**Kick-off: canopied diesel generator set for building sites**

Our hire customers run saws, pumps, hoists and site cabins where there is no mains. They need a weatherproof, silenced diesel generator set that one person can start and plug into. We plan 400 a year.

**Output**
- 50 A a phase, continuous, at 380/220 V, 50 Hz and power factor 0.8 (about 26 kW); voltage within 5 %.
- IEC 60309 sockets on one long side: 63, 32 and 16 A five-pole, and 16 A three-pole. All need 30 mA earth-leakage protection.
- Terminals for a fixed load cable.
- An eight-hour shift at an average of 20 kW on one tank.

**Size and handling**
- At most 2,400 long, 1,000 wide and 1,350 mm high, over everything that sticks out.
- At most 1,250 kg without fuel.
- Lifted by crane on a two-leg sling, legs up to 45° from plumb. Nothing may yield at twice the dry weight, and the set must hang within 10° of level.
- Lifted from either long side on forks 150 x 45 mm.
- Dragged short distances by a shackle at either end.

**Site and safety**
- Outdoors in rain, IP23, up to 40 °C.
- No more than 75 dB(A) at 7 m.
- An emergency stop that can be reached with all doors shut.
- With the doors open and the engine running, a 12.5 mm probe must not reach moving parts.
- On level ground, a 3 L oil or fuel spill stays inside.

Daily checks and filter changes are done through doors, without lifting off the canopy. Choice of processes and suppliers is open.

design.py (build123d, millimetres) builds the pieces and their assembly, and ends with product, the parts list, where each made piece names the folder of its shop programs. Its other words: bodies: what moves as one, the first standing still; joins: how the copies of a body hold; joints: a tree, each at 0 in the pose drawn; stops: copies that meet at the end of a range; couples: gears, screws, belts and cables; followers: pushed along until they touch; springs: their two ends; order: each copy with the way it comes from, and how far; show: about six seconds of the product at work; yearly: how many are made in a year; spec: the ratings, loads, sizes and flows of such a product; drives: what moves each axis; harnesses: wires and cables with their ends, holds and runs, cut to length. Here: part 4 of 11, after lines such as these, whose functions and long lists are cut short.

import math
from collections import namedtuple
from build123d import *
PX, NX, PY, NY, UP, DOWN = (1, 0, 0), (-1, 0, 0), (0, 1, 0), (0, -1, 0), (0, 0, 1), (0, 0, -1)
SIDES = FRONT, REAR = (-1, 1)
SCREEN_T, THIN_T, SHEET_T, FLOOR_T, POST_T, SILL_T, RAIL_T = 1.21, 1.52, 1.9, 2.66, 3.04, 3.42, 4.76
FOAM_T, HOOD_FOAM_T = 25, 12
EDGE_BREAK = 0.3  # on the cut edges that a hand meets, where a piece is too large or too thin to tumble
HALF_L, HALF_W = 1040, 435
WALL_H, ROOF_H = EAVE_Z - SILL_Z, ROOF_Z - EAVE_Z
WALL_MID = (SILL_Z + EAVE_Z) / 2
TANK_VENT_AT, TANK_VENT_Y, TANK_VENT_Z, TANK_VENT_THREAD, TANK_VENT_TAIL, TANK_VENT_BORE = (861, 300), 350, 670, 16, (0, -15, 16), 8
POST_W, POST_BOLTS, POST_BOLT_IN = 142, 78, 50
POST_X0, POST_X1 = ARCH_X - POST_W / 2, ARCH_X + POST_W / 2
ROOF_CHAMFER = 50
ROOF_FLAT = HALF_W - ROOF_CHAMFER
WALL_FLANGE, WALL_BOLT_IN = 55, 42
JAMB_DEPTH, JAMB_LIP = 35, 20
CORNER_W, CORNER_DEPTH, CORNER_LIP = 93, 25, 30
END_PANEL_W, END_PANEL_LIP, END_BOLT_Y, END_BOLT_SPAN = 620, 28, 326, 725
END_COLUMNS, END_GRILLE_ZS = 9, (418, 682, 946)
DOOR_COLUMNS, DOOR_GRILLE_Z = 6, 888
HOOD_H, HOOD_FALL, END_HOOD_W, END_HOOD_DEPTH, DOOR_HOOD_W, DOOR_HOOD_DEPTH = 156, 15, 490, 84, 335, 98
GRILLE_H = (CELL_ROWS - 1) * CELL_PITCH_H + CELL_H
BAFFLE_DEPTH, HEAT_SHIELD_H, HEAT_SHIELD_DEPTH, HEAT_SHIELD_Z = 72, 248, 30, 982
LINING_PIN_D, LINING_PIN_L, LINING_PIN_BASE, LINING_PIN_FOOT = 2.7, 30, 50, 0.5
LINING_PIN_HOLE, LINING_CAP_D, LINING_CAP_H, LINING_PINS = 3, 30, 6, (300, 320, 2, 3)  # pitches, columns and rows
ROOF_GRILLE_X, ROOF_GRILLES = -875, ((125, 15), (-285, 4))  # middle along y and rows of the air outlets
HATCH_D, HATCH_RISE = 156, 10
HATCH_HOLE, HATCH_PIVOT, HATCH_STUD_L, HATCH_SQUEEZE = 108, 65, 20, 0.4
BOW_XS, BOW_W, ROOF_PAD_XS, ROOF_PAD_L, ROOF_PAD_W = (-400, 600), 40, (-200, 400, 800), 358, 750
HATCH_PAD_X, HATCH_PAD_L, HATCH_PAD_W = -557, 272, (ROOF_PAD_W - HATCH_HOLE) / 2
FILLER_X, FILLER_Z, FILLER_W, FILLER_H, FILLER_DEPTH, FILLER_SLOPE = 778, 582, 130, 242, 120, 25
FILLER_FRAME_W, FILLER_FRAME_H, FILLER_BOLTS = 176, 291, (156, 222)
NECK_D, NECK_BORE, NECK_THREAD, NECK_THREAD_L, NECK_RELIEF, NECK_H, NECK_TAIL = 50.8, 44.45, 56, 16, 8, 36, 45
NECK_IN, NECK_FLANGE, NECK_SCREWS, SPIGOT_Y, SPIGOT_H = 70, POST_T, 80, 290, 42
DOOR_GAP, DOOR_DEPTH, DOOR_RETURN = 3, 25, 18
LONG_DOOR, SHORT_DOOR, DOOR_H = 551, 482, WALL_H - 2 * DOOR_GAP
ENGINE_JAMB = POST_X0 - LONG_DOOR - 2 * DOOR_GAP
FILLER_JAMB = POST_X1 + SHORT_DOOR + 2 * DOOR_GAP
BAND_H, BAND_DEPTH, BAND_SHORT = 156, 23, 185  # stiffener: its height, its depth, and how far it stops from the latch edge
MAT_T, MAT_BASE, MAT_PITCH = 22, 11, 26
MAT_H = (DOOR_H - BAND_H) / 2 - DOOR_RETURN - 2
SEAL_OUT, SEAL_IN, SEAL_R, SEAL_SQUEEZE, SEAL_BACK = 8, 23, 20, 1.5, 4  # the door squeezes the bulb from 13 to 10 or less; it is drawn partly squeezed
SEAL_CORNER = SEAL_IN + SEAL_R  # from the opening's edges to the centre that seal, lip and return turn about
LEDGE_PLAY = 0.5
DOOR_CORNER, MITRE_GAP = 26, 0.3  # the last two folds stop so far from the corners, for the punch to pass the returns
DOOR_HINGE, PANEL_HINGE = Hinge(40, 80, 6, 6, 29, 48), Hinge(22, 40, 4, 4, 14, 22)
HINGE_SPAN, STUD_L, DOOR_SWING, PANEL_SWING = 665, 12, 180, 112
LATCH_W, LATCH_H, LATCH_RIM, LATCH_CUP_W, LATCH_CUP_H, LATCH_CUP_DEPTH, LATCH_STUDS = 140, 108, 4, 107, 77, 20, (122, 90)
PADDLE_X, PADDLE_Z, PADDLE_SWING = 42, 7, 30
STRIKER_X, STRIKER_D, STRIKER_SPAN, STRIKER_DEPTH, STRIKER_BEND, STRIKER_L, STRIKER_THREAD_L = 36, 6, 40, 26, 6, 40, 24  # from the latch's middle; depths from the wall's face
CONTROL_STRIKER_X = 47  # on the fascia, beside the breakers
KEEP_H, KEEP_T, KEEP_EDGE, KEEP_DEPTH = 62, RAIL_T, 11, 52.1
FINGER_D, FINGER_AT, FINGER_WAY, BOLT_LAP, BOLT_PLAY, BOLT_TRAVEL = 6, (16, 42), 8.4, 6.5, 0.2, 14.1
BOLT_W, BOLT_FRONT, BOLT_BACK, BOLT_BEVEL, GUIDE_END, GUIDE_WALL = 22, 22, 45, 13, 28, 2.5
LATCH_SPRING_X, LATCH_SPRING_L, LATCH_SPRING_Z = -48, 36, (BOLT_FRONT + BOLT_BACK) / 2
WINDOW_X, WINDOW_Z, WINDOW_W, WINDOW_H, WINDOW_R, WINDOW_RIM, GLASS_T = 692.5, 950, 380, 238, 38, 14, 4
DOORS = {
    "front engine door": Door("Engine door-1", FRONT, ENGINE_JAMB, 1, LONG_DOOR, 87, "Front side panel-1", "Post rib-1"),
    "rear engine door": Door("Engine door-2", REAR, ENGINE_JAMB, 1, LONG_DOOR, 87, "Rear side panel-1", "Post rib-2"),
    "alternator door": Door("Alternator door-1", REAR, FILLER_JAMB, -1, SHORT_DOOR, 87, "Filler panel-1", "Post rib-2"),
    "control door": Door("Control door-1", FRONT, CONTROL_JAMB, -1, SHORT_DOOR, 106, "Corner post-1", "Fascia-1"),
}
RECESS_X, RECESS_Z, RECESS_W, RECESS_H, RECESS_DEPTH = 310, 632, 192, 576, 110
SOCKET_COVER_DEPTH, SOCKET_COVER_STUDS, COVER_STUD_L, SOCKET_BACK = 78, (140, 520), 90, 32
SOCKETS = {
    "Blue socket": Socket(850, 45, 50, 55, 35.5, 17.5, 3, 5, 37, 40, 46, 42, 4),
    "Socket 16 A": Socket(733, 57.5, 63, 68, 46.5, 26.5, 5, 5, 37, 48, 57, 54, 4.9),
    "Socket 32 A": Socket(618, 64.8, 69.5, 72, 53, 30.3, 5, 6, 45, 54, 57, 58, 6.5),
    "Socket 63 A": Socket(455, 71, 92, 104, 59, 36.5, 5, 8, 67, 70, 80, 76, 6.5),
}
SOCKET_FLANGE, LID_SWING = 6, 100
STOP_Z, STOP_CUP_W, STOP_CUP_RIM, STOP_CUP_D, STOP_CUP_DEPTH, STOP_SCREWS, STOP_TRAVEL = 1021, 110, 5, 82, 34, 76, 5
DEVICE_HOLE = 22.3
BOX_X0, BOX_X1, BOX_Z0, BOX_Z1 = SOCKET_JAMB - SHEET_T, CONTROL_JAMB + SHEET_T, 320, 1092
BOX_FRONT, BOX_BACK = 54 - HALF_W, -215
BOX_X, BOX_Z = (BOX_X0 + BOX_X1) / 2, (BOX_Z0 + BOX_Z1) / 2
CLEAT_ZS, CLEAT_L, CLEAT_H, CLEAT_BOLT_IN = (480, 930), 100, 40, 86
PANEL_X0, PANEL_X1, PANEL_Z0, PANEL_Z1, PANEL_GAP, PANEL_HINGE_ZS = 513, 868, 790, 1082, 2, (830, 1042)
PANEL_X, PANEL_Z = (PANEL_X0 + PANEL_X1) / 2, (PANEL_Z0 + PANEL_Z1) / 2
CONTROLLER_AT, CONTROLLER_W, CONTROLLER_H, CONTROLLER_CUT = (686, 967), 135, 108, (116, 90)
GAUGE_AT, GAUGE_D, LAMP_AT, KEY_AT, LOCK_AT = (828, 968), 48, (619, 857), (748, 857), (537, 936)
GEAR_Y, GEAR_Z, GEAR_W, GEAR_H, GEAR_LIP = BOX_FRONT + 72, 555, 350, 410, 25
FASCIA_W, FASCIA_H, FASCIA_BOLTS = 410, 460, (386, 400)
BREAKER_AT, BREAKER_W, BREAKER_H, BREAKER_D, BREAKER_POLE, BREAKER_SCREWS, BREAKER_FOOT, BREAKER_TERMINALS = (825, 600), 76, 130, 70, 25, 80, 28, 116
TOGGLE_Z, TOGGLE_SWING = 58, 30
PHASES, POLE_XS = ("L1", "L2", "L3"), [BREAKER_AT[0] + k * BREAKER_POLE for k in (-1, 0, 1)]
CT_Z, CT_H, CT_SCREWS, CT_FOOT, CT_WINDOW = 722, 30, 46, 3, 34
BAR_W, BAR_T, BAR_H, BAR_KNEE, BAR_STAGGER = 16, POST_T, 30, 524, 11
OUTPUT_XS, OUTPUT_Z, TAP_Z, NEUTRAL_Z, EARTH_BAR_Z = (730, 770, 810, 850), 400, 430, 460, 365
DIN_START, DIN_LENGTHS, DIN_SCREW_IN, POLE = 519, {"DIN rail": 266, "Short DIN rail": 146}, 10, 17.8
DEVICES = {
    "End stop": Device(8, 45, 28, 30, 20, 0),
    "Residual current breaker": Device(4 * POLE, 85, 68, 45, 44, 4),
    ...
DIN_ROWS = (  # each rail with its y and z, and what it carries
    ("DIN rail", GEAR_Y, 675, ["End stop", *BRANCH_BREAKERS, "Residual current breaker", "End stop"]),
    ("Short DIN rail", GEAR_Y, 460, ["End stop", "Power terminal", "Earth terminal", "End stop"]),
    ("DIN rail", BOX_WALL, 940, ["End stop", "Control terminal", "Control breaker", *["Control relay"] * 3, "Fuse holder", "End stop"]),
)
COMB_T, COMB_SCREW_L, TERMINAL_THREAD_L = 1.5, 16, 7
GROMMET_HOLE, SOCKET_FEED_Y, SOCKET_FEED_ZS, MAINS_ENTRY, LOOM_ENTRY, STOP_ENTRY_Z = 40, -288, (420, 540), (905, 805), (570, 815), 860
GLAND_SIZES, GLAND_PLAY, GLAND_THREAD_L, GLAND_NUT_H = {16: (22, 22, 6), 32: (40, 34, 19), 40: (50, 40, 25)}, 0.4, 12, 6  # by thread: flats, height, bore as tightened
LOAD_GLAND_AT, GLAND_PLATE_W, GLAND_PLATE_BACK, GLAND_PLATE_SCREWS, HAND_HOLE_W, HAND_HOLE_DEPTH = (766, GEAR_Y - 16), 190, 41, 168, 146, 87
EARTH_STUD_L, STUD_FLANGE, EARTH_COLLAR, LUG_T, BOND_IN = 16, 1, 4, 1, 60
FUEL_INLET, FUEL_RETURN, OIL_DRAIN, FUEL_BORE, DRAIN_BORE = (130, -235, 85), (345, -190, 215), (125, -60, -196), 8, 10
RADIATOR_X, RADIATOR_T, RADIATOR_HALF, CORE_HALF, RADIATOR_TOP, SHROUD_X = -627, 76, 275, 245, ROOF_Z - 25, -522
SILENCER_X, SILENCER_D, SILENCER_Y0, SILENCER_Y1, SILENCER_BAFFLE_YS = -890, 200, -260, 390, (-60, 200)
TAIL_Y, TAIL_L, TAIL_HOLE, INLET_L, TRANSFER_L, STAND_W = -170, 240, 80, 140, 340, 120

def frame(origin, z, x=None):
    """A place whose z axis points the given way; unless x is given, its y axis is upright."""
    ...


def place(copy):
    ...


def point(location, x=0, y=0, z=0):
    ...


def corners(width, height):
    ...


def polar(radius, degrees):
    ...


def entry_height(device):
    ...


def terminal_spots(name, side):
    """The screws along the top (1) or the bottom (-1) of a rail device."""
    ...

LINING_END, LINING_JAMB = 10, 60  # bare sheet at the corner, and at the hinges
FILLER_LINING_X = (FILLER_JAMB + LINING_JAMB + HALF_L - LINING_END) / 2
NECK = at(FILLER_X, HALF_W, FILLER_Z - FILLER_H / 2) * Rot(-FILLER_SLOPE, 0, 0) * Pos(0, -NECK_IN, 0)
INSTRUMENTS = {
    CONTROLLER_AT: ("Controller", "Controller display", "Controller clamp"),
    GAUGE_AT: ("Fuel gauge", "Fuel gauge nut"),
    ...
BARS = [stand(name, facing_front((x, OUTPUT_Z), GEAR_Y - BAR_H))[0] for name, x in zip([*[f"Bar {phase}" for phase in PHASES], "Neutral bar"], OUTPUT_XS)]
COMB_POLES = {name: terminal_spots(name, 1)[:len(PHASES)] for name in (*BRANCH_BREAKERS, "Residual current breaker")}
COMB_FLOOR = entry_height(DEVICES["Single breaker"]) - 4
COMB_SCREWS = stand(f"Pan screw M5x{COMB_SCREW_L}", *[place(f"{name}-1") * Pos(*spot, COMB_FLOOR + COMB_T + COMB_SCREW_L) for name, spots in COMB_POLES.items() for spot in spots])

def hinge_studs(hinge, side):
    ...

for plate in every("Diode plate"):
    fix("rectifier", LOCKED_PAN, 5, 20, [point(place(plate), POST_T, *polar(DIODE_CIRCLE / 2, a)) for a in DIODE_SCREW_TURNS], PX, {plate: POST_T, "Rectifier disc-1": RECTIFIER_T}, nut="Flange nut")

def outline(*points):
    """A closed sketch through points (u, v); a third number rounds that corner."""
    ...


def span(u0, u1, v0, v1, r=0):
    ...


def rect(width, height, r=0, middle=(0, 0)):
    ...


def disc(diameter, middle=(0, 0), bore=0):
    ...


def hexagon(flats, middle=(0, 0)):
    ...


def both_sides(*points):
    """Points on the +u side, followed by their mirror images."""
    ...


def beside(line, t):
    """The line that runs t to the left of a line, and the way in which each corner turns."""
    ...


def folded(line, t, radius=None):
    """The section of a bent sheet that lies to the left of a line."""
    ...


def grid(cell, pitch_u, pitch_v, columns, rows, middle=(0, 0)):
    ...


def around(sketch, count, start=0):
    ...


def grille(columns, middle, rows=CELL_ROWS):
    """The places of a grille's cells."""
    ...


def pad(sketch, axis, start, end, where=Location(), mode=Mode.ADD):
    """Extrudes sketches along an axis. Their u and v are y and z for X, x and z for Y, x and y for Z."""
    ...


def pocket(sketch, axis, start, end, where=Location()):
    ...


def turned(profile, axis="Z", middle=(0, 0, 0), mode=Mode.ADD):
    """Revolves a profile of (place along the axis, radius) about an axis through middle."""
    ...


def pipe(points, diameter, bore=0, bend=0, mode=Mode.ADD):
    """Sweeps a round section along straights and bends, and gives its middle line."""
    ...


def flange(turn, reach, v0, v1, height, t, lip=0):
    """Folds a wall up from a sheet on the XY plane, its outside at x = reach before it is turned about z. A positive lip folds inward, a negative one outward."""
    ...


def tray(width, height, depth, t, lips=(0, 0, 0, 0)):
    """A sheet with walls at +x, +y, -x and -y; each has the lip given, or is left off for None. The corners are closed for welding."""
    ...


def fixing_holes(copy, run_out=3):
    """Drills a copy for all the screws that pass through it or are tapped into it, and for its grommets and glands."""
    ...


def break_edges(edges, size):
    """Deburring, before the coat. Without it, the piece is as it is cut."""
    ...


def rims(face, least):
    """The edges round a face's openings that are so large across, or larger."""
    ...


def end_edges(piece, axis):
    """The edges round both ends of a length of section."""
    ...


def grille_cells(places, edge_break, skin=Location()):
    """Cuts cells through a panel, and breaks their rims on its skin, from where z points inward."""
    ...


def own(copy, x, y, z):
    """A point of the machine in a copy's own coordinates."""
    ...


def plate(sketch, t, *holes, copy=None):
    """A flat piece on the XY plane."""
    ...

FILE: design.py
def side_lining_outline():
    return rect(HALF_L + ENGINE_JAMB - LINING_END - LINING_JAMB, WALL_H - 10)


def make_side_lining():
    """Mineral fibre, which bears the silencer's heat; pins and caps hold it on the wall"""
    return plate(side_lining_outline(), FOAM_T, *grid(disc(LINING_PIN_HOLE), *LINING_PINS))


def make_lining_pin():
    with BuildPart() as pin:
        pad(rect(LINING_PIN_BASE, LINING_PIN_BASE, 3), "Z", 0, LINING_PIN_FOOT)
        pad(disc(LINING_PIN_D), "Z", LINING_PIN_FOOT, LINING_PIN_L)
    return pin.part


def make_lining_cap():
    """A domed locking washer, pushed on the pin."""
    with BuildPart() as cap:
        turned([(0, 0), (0, LINING_CAP_D / 2), (1, LINING_CAP_D / 2), (LINING_CAP_H, LINING_CAP_D / 4, 10), (LINING_CAP_H, 0)])
        pocket(disc(LINING_PIN_D), "Z", 0, LINING_CAP_H - 1)
    return cap.part


def make_filler_lining():
    width, height = HALF_L - FILLER_JAMB - LINING_END - LINING_JAMB, WALL_H - 10
    return plate(rect(width, height), FOAM_T, rect(FILLER_FRAME_W + 10, FILLER_FRAME_H, 5, (FILLER_X - FILLER_LINING_X, FILLER_Z - WALL_MID)))


ROOF_LINE = both_sides((HALF_W - WALL_FLANGE, 0), (HALF_W, 0), (HALF_W, ROOF_H - ROOF_CHAMFER), (ROOF_FLAT, ROOF_H))


def roof_sheet(roof, start, end, edge_break):
    pad(folded(ROOF_LINE, SHEET_T), "X", start, end)
    break_edges([edge for edge in end_edges(roof, Axis.X) if abs(edge.length - SHEET_T) > 0.01], edge_break)


def make_radiator_roof(edge_break=EDGE_BREAK):
    with BuildPart() as roof:
        roof_sheet(roof, -HALF_L - POST_X0, 0, edge_break)
        pocket([disc(HATCH_HOLE, (RADIATOR_X - POST_X0, 0)), disc(TAIL_HOLE, (SILENCER_X - POST_X0, TAIL_Y))], "Z", ROOF_H - SHEET_T, ROOF_H)
        break_edges(rims(roof.faces().sort_by(Axis.Z)[-1], TAIL_HOLE), edge_break)
        grille_cells([cell for y, rows in ROOF_GRILLES for cell in grille(5, (ROOF_GRILLE_X - POST_X0, -y), rows)], edge_break, frame((0, 0, ROOF_H), DOWN))
        fixing_holes("Radiator roof-1")
    return roof.part


def make_control_roof(edge_break=EDGE_BREAK):
    with BuildPart() as roof:
        roof_sheet(roof, 0, HALF_L - POST_X1, edge_break)
        fixing_holes("Control roof-1")
    return roof.part


def make_roof_cap():
    inside, ledge, bend = beside(ROOF_LINE, SHEET_T)[0], HALF_W - WALL_FLANGE - 2, 2 * SHEET_T
    with BuildPart() as cap:
        pad(outline(*both_sides((ledge, bend), (ledge, bend + 1), (ledge + 2, bend + 1), inside[0], *[(*p, SHEET_T) for p in inside[1:4]])), "X", -SHEET_T, 0)
        pad(folded([(-CORNER_DEPTH, 0), (0, 0), (0, 2 * bend)], SHEET_T), "Y", -ledge, ledge)
    return cap.part


def make_roof_bow():
    with BuildPart() as bow:
        tray(BOW_W, ROOF_PAD_W, FOAM_T, SHEET_T, (0, None, 0, None))
    return bow.part


def pyramid_foam(width, height):
    """Acoustic foam, grooved both ways into peaks."""
    for axis, across, along, mode in (("Y", width, height, Mode.ADD), ("X", height, width, Mode.INTERSECT)):
        steps = 2 * round(across / MAT_PITCH)
        peak = MAT_T - 0.5 * (axis == "X")
        ridge = [(across / 2 - k * across / steps, peak if k % 2 else MAT_BASE + MAT_T - peak) for k in range(steps + 1)]
        pad(outline((-across / 2, 0), (across / 2, 0), *ridge), axis, -along / 2, along / 2, mode=mode)


def make_roof_lining():
    with BuildPart() as lining:
        pyramid_foam(ROOF_PAD_L, ROOF_PAD_W)
    return lining.part


def make_hatch_lining():
    with BuildPart() as lining:
        pyramid_foam(HATCH_PAD_L, HATCH_PAD_W)
    return lining.part


def make_hatch_ring():
    """A kerb against the roof's water, which the hatch overhangs; it also brakes the hatch"""
    return plate(disc(HATCH_D - 6, bore=HATCH_HOLE), HATCH_RISE, disc(8, (HATCH_PIVOT, 0)))


def make_radiator_hatch():
    return plate(disc(HATCH_D), POST_T)


def weld_stud(length):
    """ISO 13918 PT, M6: a flange, a plain neck and the thread."""
    with BuildPart() as stud:
        pad(disc(7.5), "Z", 0, STUD_FLANGE)
        chamfer(stud.edges().group_by(Axis.Z)[-1], 0.25)
        pad(disc(5.34), "Z", STUD_FLANGE, 2)
        pad(disc(6), "Z", 2, length)
        chamfer(stud.edges().group_by(Axis.Z)[-1], 0.6)
    return stud.part


def make_hatch_stud():
    """The hatch swivels on it, and its nut draws the hatch down on the ring"""
    return weld_stud(HATCH_STUD_L)


def make_end_panel(edge_break=EDGE_BREAK):
    with BuildPart() as panel:
        tray(END_PANEL_W, DOOR_H, CORNER_DEPTH, SHEET_T, (-END_PANEL_LIP, 0, -END_PANEL_LIP, 0))
        break_edges(end_edges(panel, Axis.X).filter_by(Axis.Y) + panel.edges().filter_by(Axis.X).group_by(SortBy.LENGTH)[-1], edge_break)
        fixing_holes("End panel-1")
        grille_cells([cell for z in END_GRILLE_ZS for cell in grille(END_COLUMNS, (0, z - WALL_MID))], edge_break)
    return panel.part


def hood_floor(depth, z):
    """The height of a hood's floor at z from its back: it falls outward, and ends level with the grille's lowest edge."""
    return (depth - z) * math.tan(math.radians(HOOD_FALL)) - GRILLE_H / 2


def rain_hood(width, depth):
    """Turns the air upward behind a grille, keeps in noise, and sheds rain back out through the lowest cells. Its corners are welded shut"""
    half, top, bend = width / 2, HOOD_H / 2, 2 * THIN_T
    drop = THIN_T / math.cos(math.radians(HOOD_FALL))

    def under(z):
        return hood_floor(depth, z) - drop, z

    lip = under(depth - polar(THIN_T, HOOD_FALL)[1])
    with BuildPart() as hood:
        pad(folded([lip, under(0), (top, 0)], THIN_T), "X", bend - half, half - bend)
        pad(folded([lip, under(bend)], THIN_T), "X", THIN_T + 0.2 - half, half - THIN_T - 0.2)
        pad(folded(both_sides((-half, depth), (-half, 0)), THIN_T), "Y", under(0)[0] + bend, top)
        for e in SIDES:
            pad(outline(under(depth), under(bend), (top, bend), (top, depth)), "X", e * (half - THIN_T), e * half)
    return hood.part


def make_inlet_hood():
    return rain_hood(END_HOOD_W, END_HOOD_DEPTH)


def make_hood_lining():
    return plate(span(4 - END_HOOD_W / 2, END_HOOD_W / 2 - 4, hood_floor(END_HOOD_DEPTH, 0) + 4, HOOD_H / 2 - 4), HOOD_FOAM_T)


def make_outlet_baffle():
    """Stands between the fan's noise and a grille; the air passes above and below it"""
    with BuildPart() as baffle:
        tray(END_HOOD_W, HOOD_H, BAFFLE_DEPTH, THIN_T, (0, None, 0, None))
    return baffle.part


def make_baffle_lining():
    return plate(rect(END_HOOD_W - 8, HOOD_H - 8), FOAM_T)


def make_heat_shield():
    """Keeps fingers that come through the top grille off the silencer"""
    with BuildPart() as shield:
        tray(END_HOOD_W, HEAT_SHIELD_H, HEAT_SHIELD_DEPTH, THIN_T, (0, None, 0, None))
    return shield.part


def make_filler_pocket():
    """Its floor slopes outward, so that the neck leans toward the nozzle and spilt fuel runs off."""
    half, top, bend = FILLER_W / 2 + SHEET_T, FILLER_H / 2 + SHEET_T, 2 * SHEET_T
    drop, back = polar(SHEET_T, FILLER_SLOPE)

    def floor(z):
        return (FILLER_DEPTH - back - z) * math.tan(math.radians(FILLER_SLOPE)) - FILLER_H / 2 - drop, z

    with BuildPart() as well:
        pad(folded([floor(FILLER_DEPTH - back), floor(0), (top, 0), (top, FILLER_DEPTH)], SHEET_T), "X", bend - half, half - bend)
        for wall in ([floor(FILLER_DEPTH - back), floor(bend)], [(top, bend), (top, FILLER_DEPTH)]):
            pad(folded(wall, SHEET_T), "X", 0.2 - FILLER_W / 2, FILLER_W / 2 - 0.2)
        pad(folded(both_sides((-half, FILLER_DEPTH), (-half, 0)), SHEET_T), "Y", floor(0)[0] + bend, top - bend)
        for e in SIDES:
            pad(outline(floor(FILLER_DEPTH), floor(bend), (top, bend), (top, FILLER_DEPTH)), "X", e * FILLER_W / 2, e * half)
        pocket(disc(NECK_D + 1), "Z", -bend, bend, place("Filler pocket-1").inverse() * NECK)
        pocket(disc(TANK_VENT_THREAD + 0.5), "Z", -bend, bend, place("Filler pocket-1").inverse() * place("Vent elbow-1"))
        fixing_holes("Filler pocket-1")
    return well.part


def make_filler_frame():
    return plate(rect(FILLER_FRAME_W, FILLER_FRAME_H, 4), POST_T, rect(FILLER_W, FILLER_H, 2), copy="Filler frame-1")


def make_filler_neck():
    """A tube with a tail for the hose, a collar that is welded to the flange, and the cap's thread."""
    bore, tail, crest, collar = NECK_BORE / 2, NECK_D / 2, NECK_THREAD / 2, NECK_H - NECK_THREAD_L - NECK_RELIEF
    with BuildPart() as neck:
        turned([(-NECK_TAIL, bore), (-NECK_TAIL, tail - 1), (2 - NECK_TAIL, tail), (NECK_FLANGE, tail), (NECK_FLANGE, crest), (collar, crest), (collar, tail),
                (NECK_H - NECK_THREAD_L, tail), (NECK_H - NECK_THREAD_L, crest), (NECK_H - 2, crest), (NECK_H, crest - 2), (NECK_H, bore)])
    return neck.part


def make_neck_flange():
    return plate(disc(NECK_SCREWS + 16, bore=NECK_D + 0.3), NECK_FLANGE, copy="Neck flange-1")


def make_fuel_cap():
    with BuildPart() as cap:
        turned([(-14, NECK_THREAD / 2), (-14, 36), (10, 36, 6), (10, 0), (0, 0), (0, NECK_THREAD / 2)])
        pocket(around(disc(10, (39, 0)), 10), "Z", -14, 10)
        pocket(disc(2), "Z", 0, 10)  # vent
    return cap.part


def make_filler_hose():
    _, offset, top = own("Filler hose-1", *point(NECK, z=-12))
    with BuildPart() as hose:
        pipe([(0, 0, 8), (0, 0, top - offset / math.tan(math.radians(FILLER_SLOPE))), (0, offset, top)], NECK_D + 9, NECK_D, 150)
    return hose.part


def make_vent_elbow():
    """Takes the tank's air out of the canopy, through the pocket's side above the filler's mouth"""
    _, root, rise = TANK_VENT_TAIL
    with BuildPart() as elbow:
        pad(rect(22, 22, 3), "Z", 0, rise + 9)
        shank(TANK_VENT_THREAD, GLAND_THREAD_L)
        pad(disc(DRAIN_BORE, (0, rise)), "Y", root - 22, 0)
        pocket(disc(TANK_VENT_BORE + 2), "Z", -GLAND_THREAD_L, rise + 6)
        pocket(disc(TANK_VENT_BORE, (0, rise)), "Y", root - 22, 0)
    return elbow.part


def make_vent_cap():
    """The elbow's nut; its small holes keep dirt and insects out"""
    crown = -GLAND_THREAD_L - 5
    with BuildPart() as cap:
        pad(hexagon(22), "Z", crown, -SHEET_T)
        pocket(disc(TANK_VENT_THREAD), "Z", crown + 2, -SHEET_T)
        pocket([disc(3.5), *around(disc(3.5, (5, 0)), 6)], "Z", crown, crown + 2)
    return cap.part


def make_vent_hose():
    x, y, z = own("Vent hose-1", *point(place("Vent elbow-1"), *TANK_VENT_TAIL))
    return hose([(0, 0, 10), (0, 0, 100), (x, y, z - 90), (x, y, z)], DRAIN_BORE, 3.5, 120)


def hose_clip(diameter):
    with BuildPart() as clip:
        pad(disc(diameter + 1.4, bore=diameter), "Z", -6, 6)
        pad(span(diameter / 2 + 0.2, diameter / 2 + 7, -3.5, 3.5, 3), "Y", -6, 6)  # worm housing
        pad(hexagon(5, (diameter / 2 + 3.8, 0)), "Y", 6, 10)
    return clip.part


def make_filler_hose_clip():
    return hose_clip(NECK_D + 9)


# ================================================================ doors: x points to the latch, z inward
def door_pan(pan, door, edge_break):
    """One blank, folded with a return all round that follows the seal. Its corners and mitres are welded and ground flush."""
    t, root, tip = SHEET_T, 2 * SHEET_T + MITRE_GAP, DOOR_CORNER + MITRE_GAP
    pad(rect(door.width - 4 * t, DOOR_H - 4 * t), "Z", 0, t)
    for k, (reach, half, unbent) in enumerate([(door.width / 2, DOOR_H / 2, root), (DOOR_H / 2, door.width / 2, DOOR_CORNER)] * 2):
        side = Rot(0, 0, 90 * k)
        flange(90 * k, reach, unbent - half, half - unbent, DOOR_DEPTH / 2, t)
        pad(span(reach - t, reach, t + MITRE_GAP - half, half - t - MITRE_GAP), "Z", 2 * t, DOOR_DEPTH - 2 * t, side)
        for s in SIDES * (unbent > root):  # beyond the fold, skin and wall meet edge to edge
            pad(span(reach - 2 * t, reach - t, s * (half - unbent + t), s * (half - 2 * t)), "Z", 0, t, side)
            pad(span(reach - t, reach, s * (half - unbent + t), s * (half - t - MITRE_GAP)), "Z", t + MITRE_GAP, 2 * t, side)
        pad(folded([(reach, DOOR_DEPTH / 2), (reach, DOOR_DEPTH), (reach - 3 * t, DOOR_DEPTH)], t), "Y", root + t - half, half - root - t, side)
        pad(Rot(0, 0, -90) * outline(*both_sides((half - root - t, reach - 3 * t), (half - tip, reach - DOOR_CORNER))), "Z", DOOR_DEPTH - t, DOOR_DEPTH, side)
    break_edges([edge for edge in pan.edges() if 4 * t < edge.length < DOOR_CORNER - t], edge_break)  # the corners
    rim = opening(door.width, DOOR_GAP + DOOR_RETURN)
    pocket(rim, "Z", DOOR_DEPTH - t, DOOR_DEPTH)
    break_edges([edge for edge in pan.edges().group_by(Axis.Z)[-1] if rim.distance_to(edge @ 0.5) < DOOR_DEPTH + 0.001], edge_break)
    pocket(rect(LATCH_CUP_W + 1, LATCH_CUP_H + 1, 8, (door.width / 2 - door.latch_in, 0)), "Z", 0, SHEET_T)
    fixing_holes(door.copy)


def window(inset, middle=(0, 0)):
    return rect(WINDOW_W - 2 * inset, WINDOW_H - 2 * inset, WINDOW_R - inset, middle)


def make_engine_door(edge_break=EDGE_BREAK):
    with BuildPart() as door:
        door_pan(door, DOORS["front engine door"], edge_break)
    return door.part


def make_alternator_door(edge_break=EDGE_BREAK):
    with BuildPart() as door:
        door_pan(door, DOORS["alternator door"], edge_break)
        grille_cells(grille(DOOR_COLUMNS, (0, WALL_MID - DOOR_GRILLE_Z)), edge_break)
    return door.part


def make_control_door(edge_break=EDGE_BREAK):
    with BuildPart() as door:
        door_pan(door, DOORS["control door"], edge_break)
        pocket(window(5, own("Control door-1", WINDOW_X, 0, WINDOW_Z)[:2]), "Z", 0, SHEET_T)
    return door.part


def make_window_rubber():
    with BuildPart() as rubber:
        pad(window(0), "Z", -5, 7)
        pocket(window(WINDOW_RIM), "Z", -5, 7)
        fillet(rubber.edges().group_by(Axis.Z)[0], 3)
        pocket(Face(window(-1).outer_wire(), [window(5).outer_wire()]), "Z", 0, SHEET_T)  # groove for the door
        pocket(window(9), "Z", -1, GLASS_T - 1)  # groove for the pane
    return rubber.part


def make_window_pane():
    with BuildPart() as pane:
        pad(window(9), "Z", -1, GLASS_T - 1)
    return pane.part


def make_door_hood():
    return rain_hood(DOOR_HOOD_W, DOOR_HOOD_DEPTH)


def door_band(width):
    """The channel that stiffens a door at the latch's height."""
    with BuildPart() as band:
        pad(folded(both_sides((BAND_H / 2, SHEET_T), (BAND_H / 2, BAND_DEPTH)), THIN_T), "X", DOOR_RETURN + 1 - width / 2, width / 2 - BAND_SHORT)
    return band.part


def make_long_door_band():
    return door_band(LONG_DOOR)


def make_short_door_band():
    return door_band(SHORT_DOOR)

def door_mat(door_width):
    width = door_width - 2 * DOOR_RETURN - 2
    with BuildPart() as mat:
        pyramid_foam(width, MAT_H)
        pocket([span(-width / 2, 20 - width / 2, s * MAT_H / 2, s * (MAT_H / 2 - 95)) for s in SIDES], "Z", 0, MAT_BASE - 0.5)  # room for the hinges' nuts
    return mat.part


def make_long_door_mat():
    return door_mat(LONG_DOOR)


def make_short_door_mat():
    return door_mat(SHORT_DOOR)


def opening(door_width, inset):
    """The outline that runs so far inside a door's opening, round the corners as the seal does."""
    return rect(door_width + 2 * (DOOR_GAP - inset), WALL_H - 2 * inset, SEAL_CORNER - inset)


def door_seal(door_width):
    """An unbroken bulb on a carrier that is pushed over the lips of jambs and ledges."""
    face, back = DOOR_DEPTH - SEAL_SQUEEZE, JAMB_DEPTH + SEAL_BACK
    with BuildPart() as seal:
        pad(opening(door_width, SEAL_OUT), "Z", face, JAMB_DEPTH - 1)
        pad(opening(door_width, JAMB_LIP), "Z", JAMB_DEPTH - 1, JAMB_DEPTH + 1)
        pad(opening(door_width, SEAL_OUT), "Z", JAMB_DEPTH + 1, back)
        pocket(opening(door_width, SEAL_IN), "Z", face, back)
        fillet(seal.edges().group_by(Axis.Z)[0], 5)
    return seal.part


def make_long_door_seal():
    return door_seal(LONG_DOOR)


def make_short_door_seal():
    return door_seal(SHORT_DOOR)


def ledge_angle(door_width):
    """The lip above and below a door. It runs from jamb to jamb and laps behind their lips, bedded in seam sealer; its ends rise round the seal's corners."""
    half = door_width / 2 + DOOR_GAP - LEDGE_PLAY
    with BuildPart() as ledge:
        pad(folded([(JAMB_DEPTH, SEAL_CORNER), (JAMB_DEPTH, 0), (WALL_FLANGE, 0)], SHEET_T), "X", -half, half)
        pocket(Pos(0, WALL_H / 2) * opening(door_width, JAMB_LIP), "Y", JAMB_DEPTH, JAMB_DEPTH + SHEET_T)
    return ledge.part


def make_long_ledge():
    return ledge_angle(LONG_DOOR)


def make_short_ledge():
    return ledge_angle(SHORT_DOOR)


def hinge_leaf(hinge, side):
    """A leaf with studs behind it. The frame's leaf (side -1) has the outer knuckles and the pin, the door's the middle one."""
    half, quarter, root, axis = hinge.height / 2, hinge.height / 4, side * (hinge.rise + 0.3), (0, -hinge.rise)
    with BuildPart() as leaf:
        pad(outline((root, -half), (side * hinge.leaf, -half, quarter / 2), (side * hinge.leaf, half, quarter / 2), (root, half)), "Z", -hinge.rise, 0)
        for start, end in ([(0.2 - quarter, quarter - 0.2)] if side > 0 else [(-half, -quarter), (quarter, half)]):
            pad(span(0, root, -hinge.rise, 0), "Y", start, end)
            pad(disc(2 * hinge.rise - 0.6, axis), "Y", start, end)
        if side > 0:
            pocket(disc(hinge.rise + 0.1, axis), "Y", -half, half)
        else:
            pad(disc(hinge.rise, axis), "Y", -half, half)
        pad([disc(hinge.stud, spot) for spot in hinge_studs(hinge, side)], "Z", 0, STUD_L)
    return leaf.part


def make_hinge_frame_leaf():
    return hinge_leaf(DOOR_HINGE, -1)


def make_hinge_door_leaf():
    return hinge_leaf(DOOR_HINGE, 1)


def make_latch_cup():
    half = BOLT_W / 2 + 0.1
    with BuildPart() as cup:
        pad(rect(LATCH_W, LATCH_H, 15), "Z", -LATCH_RIM, 0)
        fillet(cup.edges().group_by(Axis.Z)[0], LATCH_RIM - 1)
        pad(rect(LATCH_CUP_W, LATCH_CUP_H, 8), "Z", 0, LATCH_CUP_DEPTH)
        pocket(rect(LATCH_CUP_W - 3, LATCH_CUP_H - 3, 6.5), "Z", -LATCH_RIM, LATCH_CUP_DEPTH - 1.5)
        pad(rect(30, 40, 9, (-34, 0)), "Z", 2, LATCH_CUP_DEPTH)  # lock, under its dust cap
        pad(disc(18, (-34, 0)), "Z", 0, 2)
        pocket(rect(2.5, 9, middle=(-34, 0)), "Z", 0, 10)
        pad(span(LATCH_SPRING_X - GUIDE_WALL, GUIDE_END, -half - GUIDE_WALL, half + GUIDE_WALL), "Z", LATCH_CUP_DEPTH, BOLT_BACK + GUIDE_WALL)  # the bolt's guide
        pocket(span(LATCH_SPRING_X, GUIDE_END, -half, half), "Z", BOLT_FRONT - 0.1, BOLT_BACK + 0.1)
        pocket(span(-4, PADDLE_X - 2, -FINGER_WAY / 2, FINGER_WAY / 2), "Z", LATCH_CUP_DEPTH - 2, BOLT_FRONT)
        pad(disc(5, (PADDLE_X, PADDLE_Z)), "Y", 1 - LATCH_CUP_H / 2, LATCH_CUP_H / 2 - 1)
        pad([disc(5, spot) for spot in corners(*LATCH_STUDS)], "Z", 0, STUD_L)
    return cup.part


def make_latch_paddle():
    half, finger = LATCH_CUP_H / 2 - 1.8, [(PADDLE_X, PADDLE_Z), FINGER_AT]
    with BuildPart() as paddle:
        pad(outline((-8, 4), (-8, -3, 5), (PADDLE_X + 6, -3, 2), (PADDLE_X + 6, 0), (-5, 0, 2), (-5, 4)), "Y", 2 - half, half - 2)
        pad(span(PADDLE_X - 3, PADDLE_X + 3, 0, PADDLE_Z), "Y", 2 - half, half - 2)
        pad(disc(9, (PADDLE_X, PADDLE_Z)), "Y", -half, half)
        pad(outline(*beside(finger, 2)[0], *beside(finger, -2)[0][::-1]), "Y", -4, 4)  # finger that draws the bolt
        pad(disc(FINGER_D, FINGER_AT), "Y", -4, 4)
        pocket(disc(5.1, (PADDLE_X, PADDLE_Z)), "Y", -half, half)
    return paddle.part


def latch_bolt(striker_x):
    """Its nose, bevelled 49 degrees, rides over the striker's bar when the door is slammed, well inside the seal. A slot lets it go back while the paddle stays shut."""
    tail, tip, face, drawn = LATCH_SPRING_X + LATCH_SPRING_L, striker_x + BOLT_LAP, STRIKER_DEPTH + STRIKER_D / 2 + BOLT_PLAY, FINGER_AT[0] - FINGER_D / 2
    pushed = [(x + BOLT_TRAVEL + FINGER_D - 1.5, z) for x, z in (FINGER_AT, (PADDLE_X, PADDLE_Z))]
    with BuildPart() as bolt:
        pad(outline((tail, BOLT_FRONT), (GUIDE_END, BOLT_FRONT), (GUIDE_END, face), (tip, face), (tip, face + 1), (tip - BOLT_BEVEL, BOLT_BACK), (tail, BOLT_BACK)), "Y", -BOLT_W / 2, BOLT_W / 2)
        pocket(outline((drawn, PADDLE_Z), (drawn, BOLT_BACK), (pushed[0][0], BOLT_BACK), *pushed), "Y", -FINGER_WAY / 2, FINGER_WAY / 2)
    return bolt.part


def make_latch_bolt():
    return latch_bolt(STRIKER_X)


def make_long_latch_bolt():
    return latch_bolt(CONTROL_STRIKER_X)


def make_striker():
    """A U-bolt; the nuts on its legs set how hard the door presses its seal."""
    with BuildPart() as striker:
        pipe([(0, y, z) for y, z in both_sides((STRIKER_SPAN / 2, STRIKER_L), (STRIKER_SPAN / 2, 0))], STRIKER_D, bend=STRIKER_BEND)
    return striker.part


def make_keep_plate():
    """Welded to the post's rib, it holds the striker out in the doorway, behind the seal."""
    reach = DOORS["front engine door"].latch_in + DOOR_GAP - STRIKER_X + (POST_W - RAIL_T) / 2
    return plate(outline((reach, -KEEP_H / 2), (reach, KEEP_H / 2), (-KEEP_EDGE, KEEP_H / 2, 6), (-KEEP_EDGE, -KEEP_H / 2, 6)), KEEP_T, copy="Keep plate-1")


def make_latch_spring():
    return plate(disc(12, bore=10), LATCH_SPRING_L)


# ================================================================ sockets and emergency stop: z points out of the panel
def make_socket_recess():
    with BuildPart() as recess:
        tray(RECESS_W + 2 * SHEET_T, RECESS_H + 2 * SHEET_T, RECESS_DEPTH, SHEET_T)
        pocket([disc(s.hole, (0, s.z - RECESS_Z)) for s in SOCKETS.values()], "Z", 0, SHEET_T)
        fixing_holes("Socket recess-1")
    return recess.part


def make_socket_cover():
    """Keeps fingers off the sockets' terminals"""
    with BuildPart() as cover:
        tray(RECESS_W - 2 * SHEET_T, RECESS_H - 2 * SHEET_T, SOCKET_COVER_DEPTH, SHEET_T)
        fixing_holes("Socket cover-1")
    return cover.part


def make_cover_stud():
    return weld_stud(COVER_STUD_L)


def lid_pivot(socket):
    return socket.lid / 2 + 6, socket.rise


def socket_body(name):
    """An IEC 60309 panel socket: keyway and earth contact at the bottom, the lid's lugs at the top."""
    s = SOCKETS[name]
    floor, pivot = s.rise - s.depth - 1, lid_pivot(s)
    with BuildPart() as body:
        pad(disc(s.lid), "Z", 0, SOCKET_FLANGE)
        pad(around(span(0, s.screws / math.sqrt(2) + 6, -7, 7, 6), 4, 45), "Z", 0, SOCKET_FLANGE)
        pad(disc(s.collar), "Z", SOCKET_FLANGE, s.rise)
        pad(span(-6.5, 6.5, -s.bore / 2 - s.key - 2, 0, 2), "Z", 0, s.rise)
        pad(disc(s.hole - 2), "Z", -SOCKET_BACK, 0)
        pad(span(-14, 14, 0, pivot[0] + 4), "Z", 0, s.rise)
        pad(disc(8, pivot), "X", -14, 14)
        pocket(span(s.collar / 2, pivot[0] + 5, s.rise - 9, s.rise + 5), "X", -8.2, 8.2)
        pad(disc(3, pivot), "X", -9, 9)
        pocket([disc(s.bore, bore=s.insert), span(-3.6, 3.6, -s.bore / 2 - s.key, 1 - s.bore / 2)], "Z", floor, s.rise)
        pocket([disc(s.pin + 0.3 + 2 * (k == 0), polar(s.circle / 2, k * 360 / s.poles - 90)) for k in range(s.poles)], "Z", floor, s.rise)
        pocket([disc(s.pin, polar(s.circle / 2, k * 360 / s.poles - 90)) for k in range(s.poles)], "Z", -SOCKET_BACK, 12 - SOCKET_BACK)  # wire entries
        fixing_holes(f"{name}-1")
    return body.part


def socket_lid(name):
    s = SOCKETS[name]
    pivot = lid_pivot(s)
    with BuildPart() as lid:
        turned([(s.rise, 0), (s.rise, s.lid / 2), (s.rise + 7, s.lid / 2, 3), (s.rise + 7, s.lid / 2 - 7), (s.rise + 9, s.lid / 2 - 9), (s.rise + 9, 0)])
        pad(span(-8, 8, s.lid / 2 - 8, pivot[0]), "Z", s.rise, s.rise + 4)
        pad(disc(8, pivot), "X", -8, 8)
        pad(span(-9, 9, -s.lid / 2 - 5, 6 - s.lid / 2, 4), "Z", s.rise, s.rise + 3)  # finger tab
        pocket(disc(3.1, pivot), "X", -8, 8)
    return lid.part


def make_blue_socket():
    return socket_body("Blue socket")


def make_blue_socket_lid():
    return socket_lid("Blue socket")


def make_socket_16_a():
    return socket_body("Socket 16 A")


def make_socket_16_a_lid():
    return socket_lid("Socket 16 A")


def make_socket_32_a():
    return socket_body("Socket 32 A")


def make_socket_32_a_lid():
    return socket_lid("Socket 32 A")


def make_socket_63_a():
    return socket_body("Socket 63 A")


def make_socket_63_a_lid():
    return socket_lid("Socket 63 A")


def make_stop_cup():
    r = STOP_CUP_D / 2
    with BuildPart() as cup:
        pad(outline(*[corner for a in range(0, 360, 90) for corner in ((*polar(STOP_CUP_W / 2 + 1.5, a), 210), (*polar(STOP_CUP_W / 2 + 16, a + 45), 26))]), "Z", 0, STOP_CUP_RIM)
        fillet(cup.edges().group_by(Axis.Z)[-1], 2.5)
        turned([(0, 0), (0, r), (-STOP_CUP_DEPTH - 2, r - 7), (-STOP_CUP_DEPTH - 2, 0)])
        turned([(STOP_CUP_RIM, 0), (STOP_CUP_RIM, r - 1.5), (-STOP_CUP_DEPTH, r - 9), (-STOP_CUP_DEPTH, 0)], mode=Mode.SUBTRACT)
        pocket(disc(DEVICE_HOLE), "Z", -STOP_CUP_DEPTH - 2, 0)
        pocket([disc(9, spot) for spot in corners(STOP_SCREWS, STOP_SCREWS)], "Z", STOP_CUP_RIM - 2, STOP_CUP_RIM)
        fixing_holes("Stop cup-1")
    return cup.part


def make_stop_disc():
    with BuildPart() as ground:
        pad(disc(60, bore=DEVICE_HOLE), "Z", -1, 0)
    return ground.part


def make_emergency_stop_body():
    with BuildPart() as body:
        turned([(-13, 0), (-13, 11), (0, 11), (0, 14.75), (11, 14.75, 1.2), (11, 9.2), (5, 9.2), (5, 0)])
    return body.part


def make_emergency_stop_head():
    with BuildPart() as head:
        turned([(5 + STOP_TRAVEL, 0), (5 + STOP_TRAVEL, 9), (20, 9), (20, 20, 1.5), (39, 20, 9.5), (39, 0)])
    return head.part


def ring_nut(thread, panel, height=5):
    """The fluted ring that holds a device from behind a panel."""
    with BuildPart() as nut:
        pad(disc(thread + 7, bore=thread), "Z", -panel - height, -panel)
        pocket(around(disc(2.4, (thread / 2 + 3.8, 0)), 12), "Z", -panel - height, -panel)
    return nut.part


def contact_blocks(top, blocks):
    """A carrier on the end of a 22 mm device, with contact blocks whose wires enter at their ends."""
    with BuildPart() as contacts:
        pad(rect(29.5, 29.5, 2), "Z", top - 6, top + 3)
        pocket(disc(22), "Z", top, top + 3)
        pad(grid(rect(9.7, 38), 10, 0, blocks, 1), "Z", -47, top - 6)
        pocket(grid(rect(4.5, 12), 10, 38, blocks, 2), "Z", -41, -36.5)
    return contacts.part


def make_emergency_stop_nut():
    return ring_nut(22, 3, 6)


def make_emergency_stop_contacts():
    return contact_blocks(-13, 2)


# ================================================================ control box
def make_control_box():
    with BuildPart() as box:
        tray(BOX_X1 - BOX_X0, BOX_Z1 - BOX_Z0, BOX_BACK - BOX_FRONT, SHEET_T, (BOX_X1 - PANEL_X1 - PANEL_GAP, 0, PANEL_X0 - PANEL_GAP - BOX_X0, 0))
        pocket(rect(HAND_HOLE_W, 2 * HAND_HOLE_DEPTH, 8, (LOAD_GLAND_AT[0] - BOX_X, BOX_BACK - BOX_FRONT)), "Y", BOX_Z0 - BOX_Z, BOX_Z0 + SHEET_T - BOX_Z)
        fixing_holes("Control box-1")
    return box.part


def make_gland_plate():
    """Shuts the hand hole in the box's floor, through which the load cable is drawn up. It comes out at the door, where the gland is tightened on the cable"""
    return plate(span(-GLAND_PLATE_W / 2, GLAND_PLATE_W / 2, BOX_FRONT + 1 - LOAD_GLAND_AT[1], GLAND_PLATE_BACK, 4), SHEET_T, copy="Gland plate-1")


def make_box_cleat():
    with BuildPart() as cleat:
        pad(span(0, CLEAT_L, -CLEAT_H / 2, CLEAT_H / 2, 3), "X", 0, POST_T)
        fixing_holes("Box cleat-1")
    return cleat.part


def make_gear_plate():
    with BuildPart() as bridge:
        tray(GEAR_W, GEAR_H, BOX_BACK - SHEET_T - GEAR_Y, SHEET_T, (None, -GEAR_LIP, None, -GEAR_LIP))
        fixing_holes("Gear plate-1")
    return bridge.part


def make_fascia():
    *_, z, names = DIN_ROWS[0]
    row = sum(DEVICES[name].w for name in names[1:-1])
    breakers = rect(row + 1, 46, 1, (DIN_START + DEVICES["End stop"].w + row / 2 - PANEL_X, z - GEAR_Z))
    return plate(rect(FASCIA_W, FASCIA_H, 4), SHEET_T, breakers, rect(40, 56, 2, (BREAKER_AT[0] - PANEL_X, BREAKER_AT[1] - GEAR_Z)), copy="Fascia-1")


def make_instrument_panel():
    controller, gauge, lamp, key, lock = [(PANEL_X - x, z - PANEL_Z) for x, z in INSTRUMENTS]
    with BuildPart() as panel:
        tray(PANEL_X1 - PANEL_X0, PANEL_Z1 - PANEL_Z0, 14, SHEET_T, (None, 0, None, 0))
        pocket([rect(*CONTROLLER_CUT, 1, controller), disc(GAUGE_D + 0.5, gauge), disc(DEVICE_HOLE, lamp), disc(DEVICE_HOLE, key), disc(19.2, lock)], "Z", 0, SHEET_T)
        fixing_holes("Instrument panel-1")
    return panel.part


def make_panel_hinge_frame_leaf():
    return hinge_leaf(PANEL_HINGE, -1)


def make_panel_hinge_door_leaf():
    return hinge_leaf(PANEL_HINGE, 1)


def controller_case():
    return rect(CONTROLLER_CUT[0] - 1, CONTROLLER_CUT[1] - 1, 3)


def controller_screen():
    return rect(70, 40, 2, (-10, 17))


def make_controller():
    with BuildPart() as controller:
        pad(rect(CONTROLLER_W, CONTROLLER_H, 9), "Z", 0, 8)
        fillet(controller.edges().group_by(Axis.Z)[-1], 2)
        pad(controller_case(), "Z", -36, 0)
        pad(grid(rect(96, 12), 0, 60, 1, 2), "Z", -46, -36)  # plug-in terminals
        pocket(controller_screen(), "Z", 6.5, 8)
        pad(grid(disc(16), 35, 0, 3, 1, (-2, -31)) + grid(disc(12), 0, 22, 1, 2, (47, 17)), "Z", 8, 9.5)  # stop, auto, start; page keys
    return controller.part


def make_controller_display():
    with BuildPart() as display:
        pad(controller_screen(), "Z", 6.5, 7.5)
    return display.part


def make_controller_clamp():
    with BuildPart() as clamp:
        pad(rect(CONTROLLER_W - 6, CONTROLLER_H - 6, 4), "Z", -SHEET_T - 8, -SHEET_T)
        pocket(controller_case(), "Z", -SHEET_T - 8, -SHEET_T)
    return clamp.part


def make_fuel_gauge():
    r = GAUGE_D / 2
    with BuildPart() as gauge:
        turned([(-42, 0), (-42, r), (0, r), (0, r + 3), (6, r + 3, 2.5), (6, r - 1), (3, r - 1), (3, 0)])
        pocket([Rot(0, 0, a) * span(r - 9, r - 4, -0.5, 0.5) for a in range(40, 141, 25)], "Z", 2.5, 3)
        pad([disc(9, (0, -7)), Pos(0, -7) * Rot(0, 0, 120) * span(0, 22, -0.7, 0.7)], "Z", 3, 4.5)
    return gauge.part


def make_fuel_gauge_nut():
    return ring_nut(GAUGE_D, SHEET_T, 8)


def make_alarm_lamp():
    with BuildPart() as lamp:
        turned([(-42, 0), (-42, 11), (0, 11), (0, 14.5), (3, 14.5), (3, 13.5), (12, 13.5, 3.6), (12, 0)])
        pocket(grid(rect(22, 13.6), 24, 0, 2, 1), "Z", -42, -33)  # terminal bays
    return lamp.part


def make_alarm_lamp_nut():
    return ring_nut(22, SHEET_T)


def make_key_switch_head():
    with BuildPart() as head:
        turned([(-16, 0), (-16, 11), (0, 11), (0, 15), (7.5, 15), (9, 13.5), (9, 9.65), (2, 9.65), (2, 0)])
    return head.part


def make_key_switch_lock():
    with BuildPart() as lock:
        pad(disc(19), "Z", 2, 10.5)
        pad([rect(8, 14, middle=(0, 16)), rect(24, 20, 7, (0, 32))], "X", -1, 1, Rot(0, 0, 45))
        pocket(disc(5, (0, 37)), "X", -1, 1, Rot(0, 0, 45))
    return lock.part


def make_key_switch_nut():
    return ring_nut(22, SHEET_T)


def make_key_switch_contacts():
    return contact_blocks(-16, 1)


def make_cam_lock_barrel():
    with BuildPart() as barrel:
        turned([(-10, 6.55), (-10, 9.5), (0, 9.5), (0, 14), (2, 14), (5, 11), (5, 6.55)])
    return barrel.part


def make_cam_lock_plug():
    with BuildPart() as plug:
        pad(disc(13), "Z", -10.2, 5)
        pad(rect(7, 7), "Z", -13, -10.2)
        pocket(rect(2.3, 7.8), "Z", -6, 5)
    return plug.part


def make_cam_lock_nut():
    with BuildPart() as nut:
        pad(hexagon(22), "Z", -SHEET_T - 3, -SHEET_T)
        pocket(disc(19), "Z", -SHEET_T - 3, -SHEET_T)
    return nut.part


def make_cam_lock_cam():
    with BuildPart() as cam:
        pad(folded([(8, -10.2), (-14, -10.2), (-21, -SHEET_T - 0.1), (-35, -SHEET_T - 0.1)], 2), "Y", -8, 8)
        pocket(rect(7, 7), "Z", -13, -10)
    return cam.part


def make_main_breaker():
    with BuildPart() as case:
        pad(rect(BREAKER_W, BREAKER_H), "Z", 0, BREAKER_D)
        pocket(grid(rect(17.5, 32), BREAKER_POLE, BREAKER_H, 3, 2), "Z", BAR_H, BREAKER_D)  # terminal bays
        pocket(grid(disc(10.5), BREAKER_POLE, BREAKER_SCREWS, 2, 2), "Z", BREAKER_FOOT, BREAKER_D)
        pocket(rect(12.4, 26), "Z", TOGGLE_Z - 8, BREAKER_D)
        pad(disc(4, (0, TOGGLE_Z)), "X", -7, 7)
        fixing_holes("Main breaker-1")
    return case.part


def make_main_breaker_toggle():
    with BuildPart() as toggle:
        pad(Pos(0, TOGGLE_Z) * Rot(0, 0, TOGGLE_SWING / 2) * span(-5, 5, -5, 34, 4), "X", -6, 6)
        pocket(disc(4.1, (0, TOGGLE_Z)), "X", -6, 6)
    return toggle.part


def make_current_transformer():
    with BuildPart() as transformer:
        pad(span(-12, 12, 0, 56, 4), "Y", -CT_H / 2, CT_H / 2)
        pad(rect(16, CT_SCREWS + 12, 3), "Z", 0, CT_FOOT)
        pocket(disc(15, (0, CT_WINDOW)), "Y", -CT_H / 2, CT_H / 2)
        fixing_holes("Current transformer-1")
    return transformer.part


def phase_bar(k):
    """Spreads a pole of the main breaker to its output stud"""
    shift, knee, top = POLE_XS[k] - OUTPUT_XS[k], BAR_KNEE - k * BAR_STAGGER - OUTPUT_Z, BREAKER_AT[1] - BREAKER_TERMINALS / 2 - OUTPUT_Z
    middle = [(0, -BAR_W / 2), (0, knee - shift), (shift, knee), (shift, top + BAR_W / 2)]
    return plate(outline(*[(*p, 3) for p in beside(middle, BAR_W / 2)[0] + beside(middle, -BAR_W / 2)[0][::-1]]), BAR_T, copy=BARS[k])


def make_bar_l1():
    return phase_bar(0)


def make_bar_l2():
    return phase_bar(1)


def make_bar_l3():
    return phase_bar(2)


def make_neutral_bar():
    return plate(span(-BAR_W / 2, BAR_W / 2, -BAR_W / 2, NEUTRAL_Z - OUTPUT_Z + BAR_W / 2, 3), BAR_T, copy="Neutral bar-1")


def make_earth_bar():
    return plate(span(-BAR_W / 2, OUTPUT_XS[-1] - OUTPUT_XS[0] + BAR_W / 2, -BAR_W / 2, BAR_W / 2, 3), BAR_T, copy="Earth bar-1")


def make_comb_bar():
    """Three phases in one sleeve; pins 4 x 1.5 at the pitch of modular devices."""
    top, pins = DEVICES["Single breaker"].h / 2, len(COMB_SCREWS)
    with BuildPart() as comb:
        pad(rect(pins * POLE - 4, 18, 1, ((pins - 1) * POLE / 2, top + 13)), "Z", COMB_FLOOR - 5, COMB_FLOOR + 10)
        pad(grid(rect(4, 12), POLE, 0, pins, 1, ((pins - 1) * POLE / 2, top - 2)), "Z", COMB_FLOOR, COMB_FLOOR + COMB_T)
    return comb.part


def top_hat_rail(name):
    """35 x 7.5 to EN 60715."""
    with BuildPart() as rail:
        pad(outline(*both_sides((13.5, 0), (13.5, 6.5), (17.5, 6.5), (17.5, 7.5), (12.5, 7.5), (12.5, 1))), "X", -DIN_LENGTHS[name] / 2, DIN_LENGTHS[name] / 2)
        fixing_holes(f"{name}-1")
    return rail.part


def make_din_rail():
    return top_hat_rail("DIN rail")


def make_short_din_rail():
    return top_hat_rail("Short DIN rail")


def rail_device(name, lever=False):
    """A device whose foot takes the 35 mm rail; the rail's face is at z = 5.5."""
    d = DEVICES[name]
    with BuildPart() as device:
        pad(outline(*both_sides((17.6, 5.5), (17.6, 4.3), (16, 4.3), (16, 0), (d.h / 2, 0), (d.h / 2, d.shoulder + 5.5), (d.nose / 2, d.shoulder + 5.5), (d.nose / 2, d.d + 5.5))), "X", -d.w / 2, d.w / 2)
        if d.poles:
            pocket(grid(rect(0.55 * d.w / d.poles, 16), d.w / d.poles, d.h, d.poles, 2), "Z", entry_height(d) - 4, entry_height(d) + 4)  # wire entries
            well, face, screws = min(10, 0.7 * d.w / d.poles, (d.h - d.nose) / 2 - 2), d.shoulder + 5.5, terminal_spots(name, 1) + terminal_spots(name, -1)
            pocket([disc(well, spot) for spot in screws], "Z", face - 3, face)
            pocket([rect(0.8 * well, 1, middle=spot) for spot in screws], "Z", face - 4, face)
        for spot in COMB_POLES.get(name, []):
            pocket(disc(5, spot), "Z", COMB_FLOOR, face)
            pocket(disc(well, spot), "Z", COMB_FLOOR + 8 + TERMINAL_THREAD_L, face)
        if lever:
            pad(span(-12, -4, d.d + 4, d.d + 13, 2), "X", 3 - d.w / 2, d.w / 2 - 3)
    return device.part


def make_end_stop():
    return rail_device("End stop")


def make_residual_current_breaker():
    return rail_device("Residual current breaker", lever=True)


def make_breaker_c63():
    return rail_device("Breaker C63", lever=True)


def make_breaker_c32():
    return rail_device("Breaker C32", lever=True)


def make_breaker_c16():
    return rail_device("Breaker C16", lever=True)


def make_single_breaker():
    return rail_device("Single breaker", lever=True)


def make_power_terminal():
    return rail_device("Power terminal")


def make_earth_terminal():
    return rail_device("Earth terminal")


def make_control_terminal():
    return rail_device("Control terminal")


def make_control_relay():
    return rail_device("Control relay")


def make_control_breaker():
    return rail_device("Control breaker", lever=True)


def make_fuse_holder():
    return rail_device("Fuse holder", lever=True)


def make_grommet():
    r = GROMMET_HOLE / 2
    with BuildPart() as grommet:
        turned([(2.2, r - 4), (2.2, r + 4, 1), (0, r + 4), (0, r), (-SHEET_T, r), (-SHEET_T, r + 1.5), (-SHEET_T - 3, r - 0.5), (-SHEET_T - 3, r - 4)])
    return grommet.part
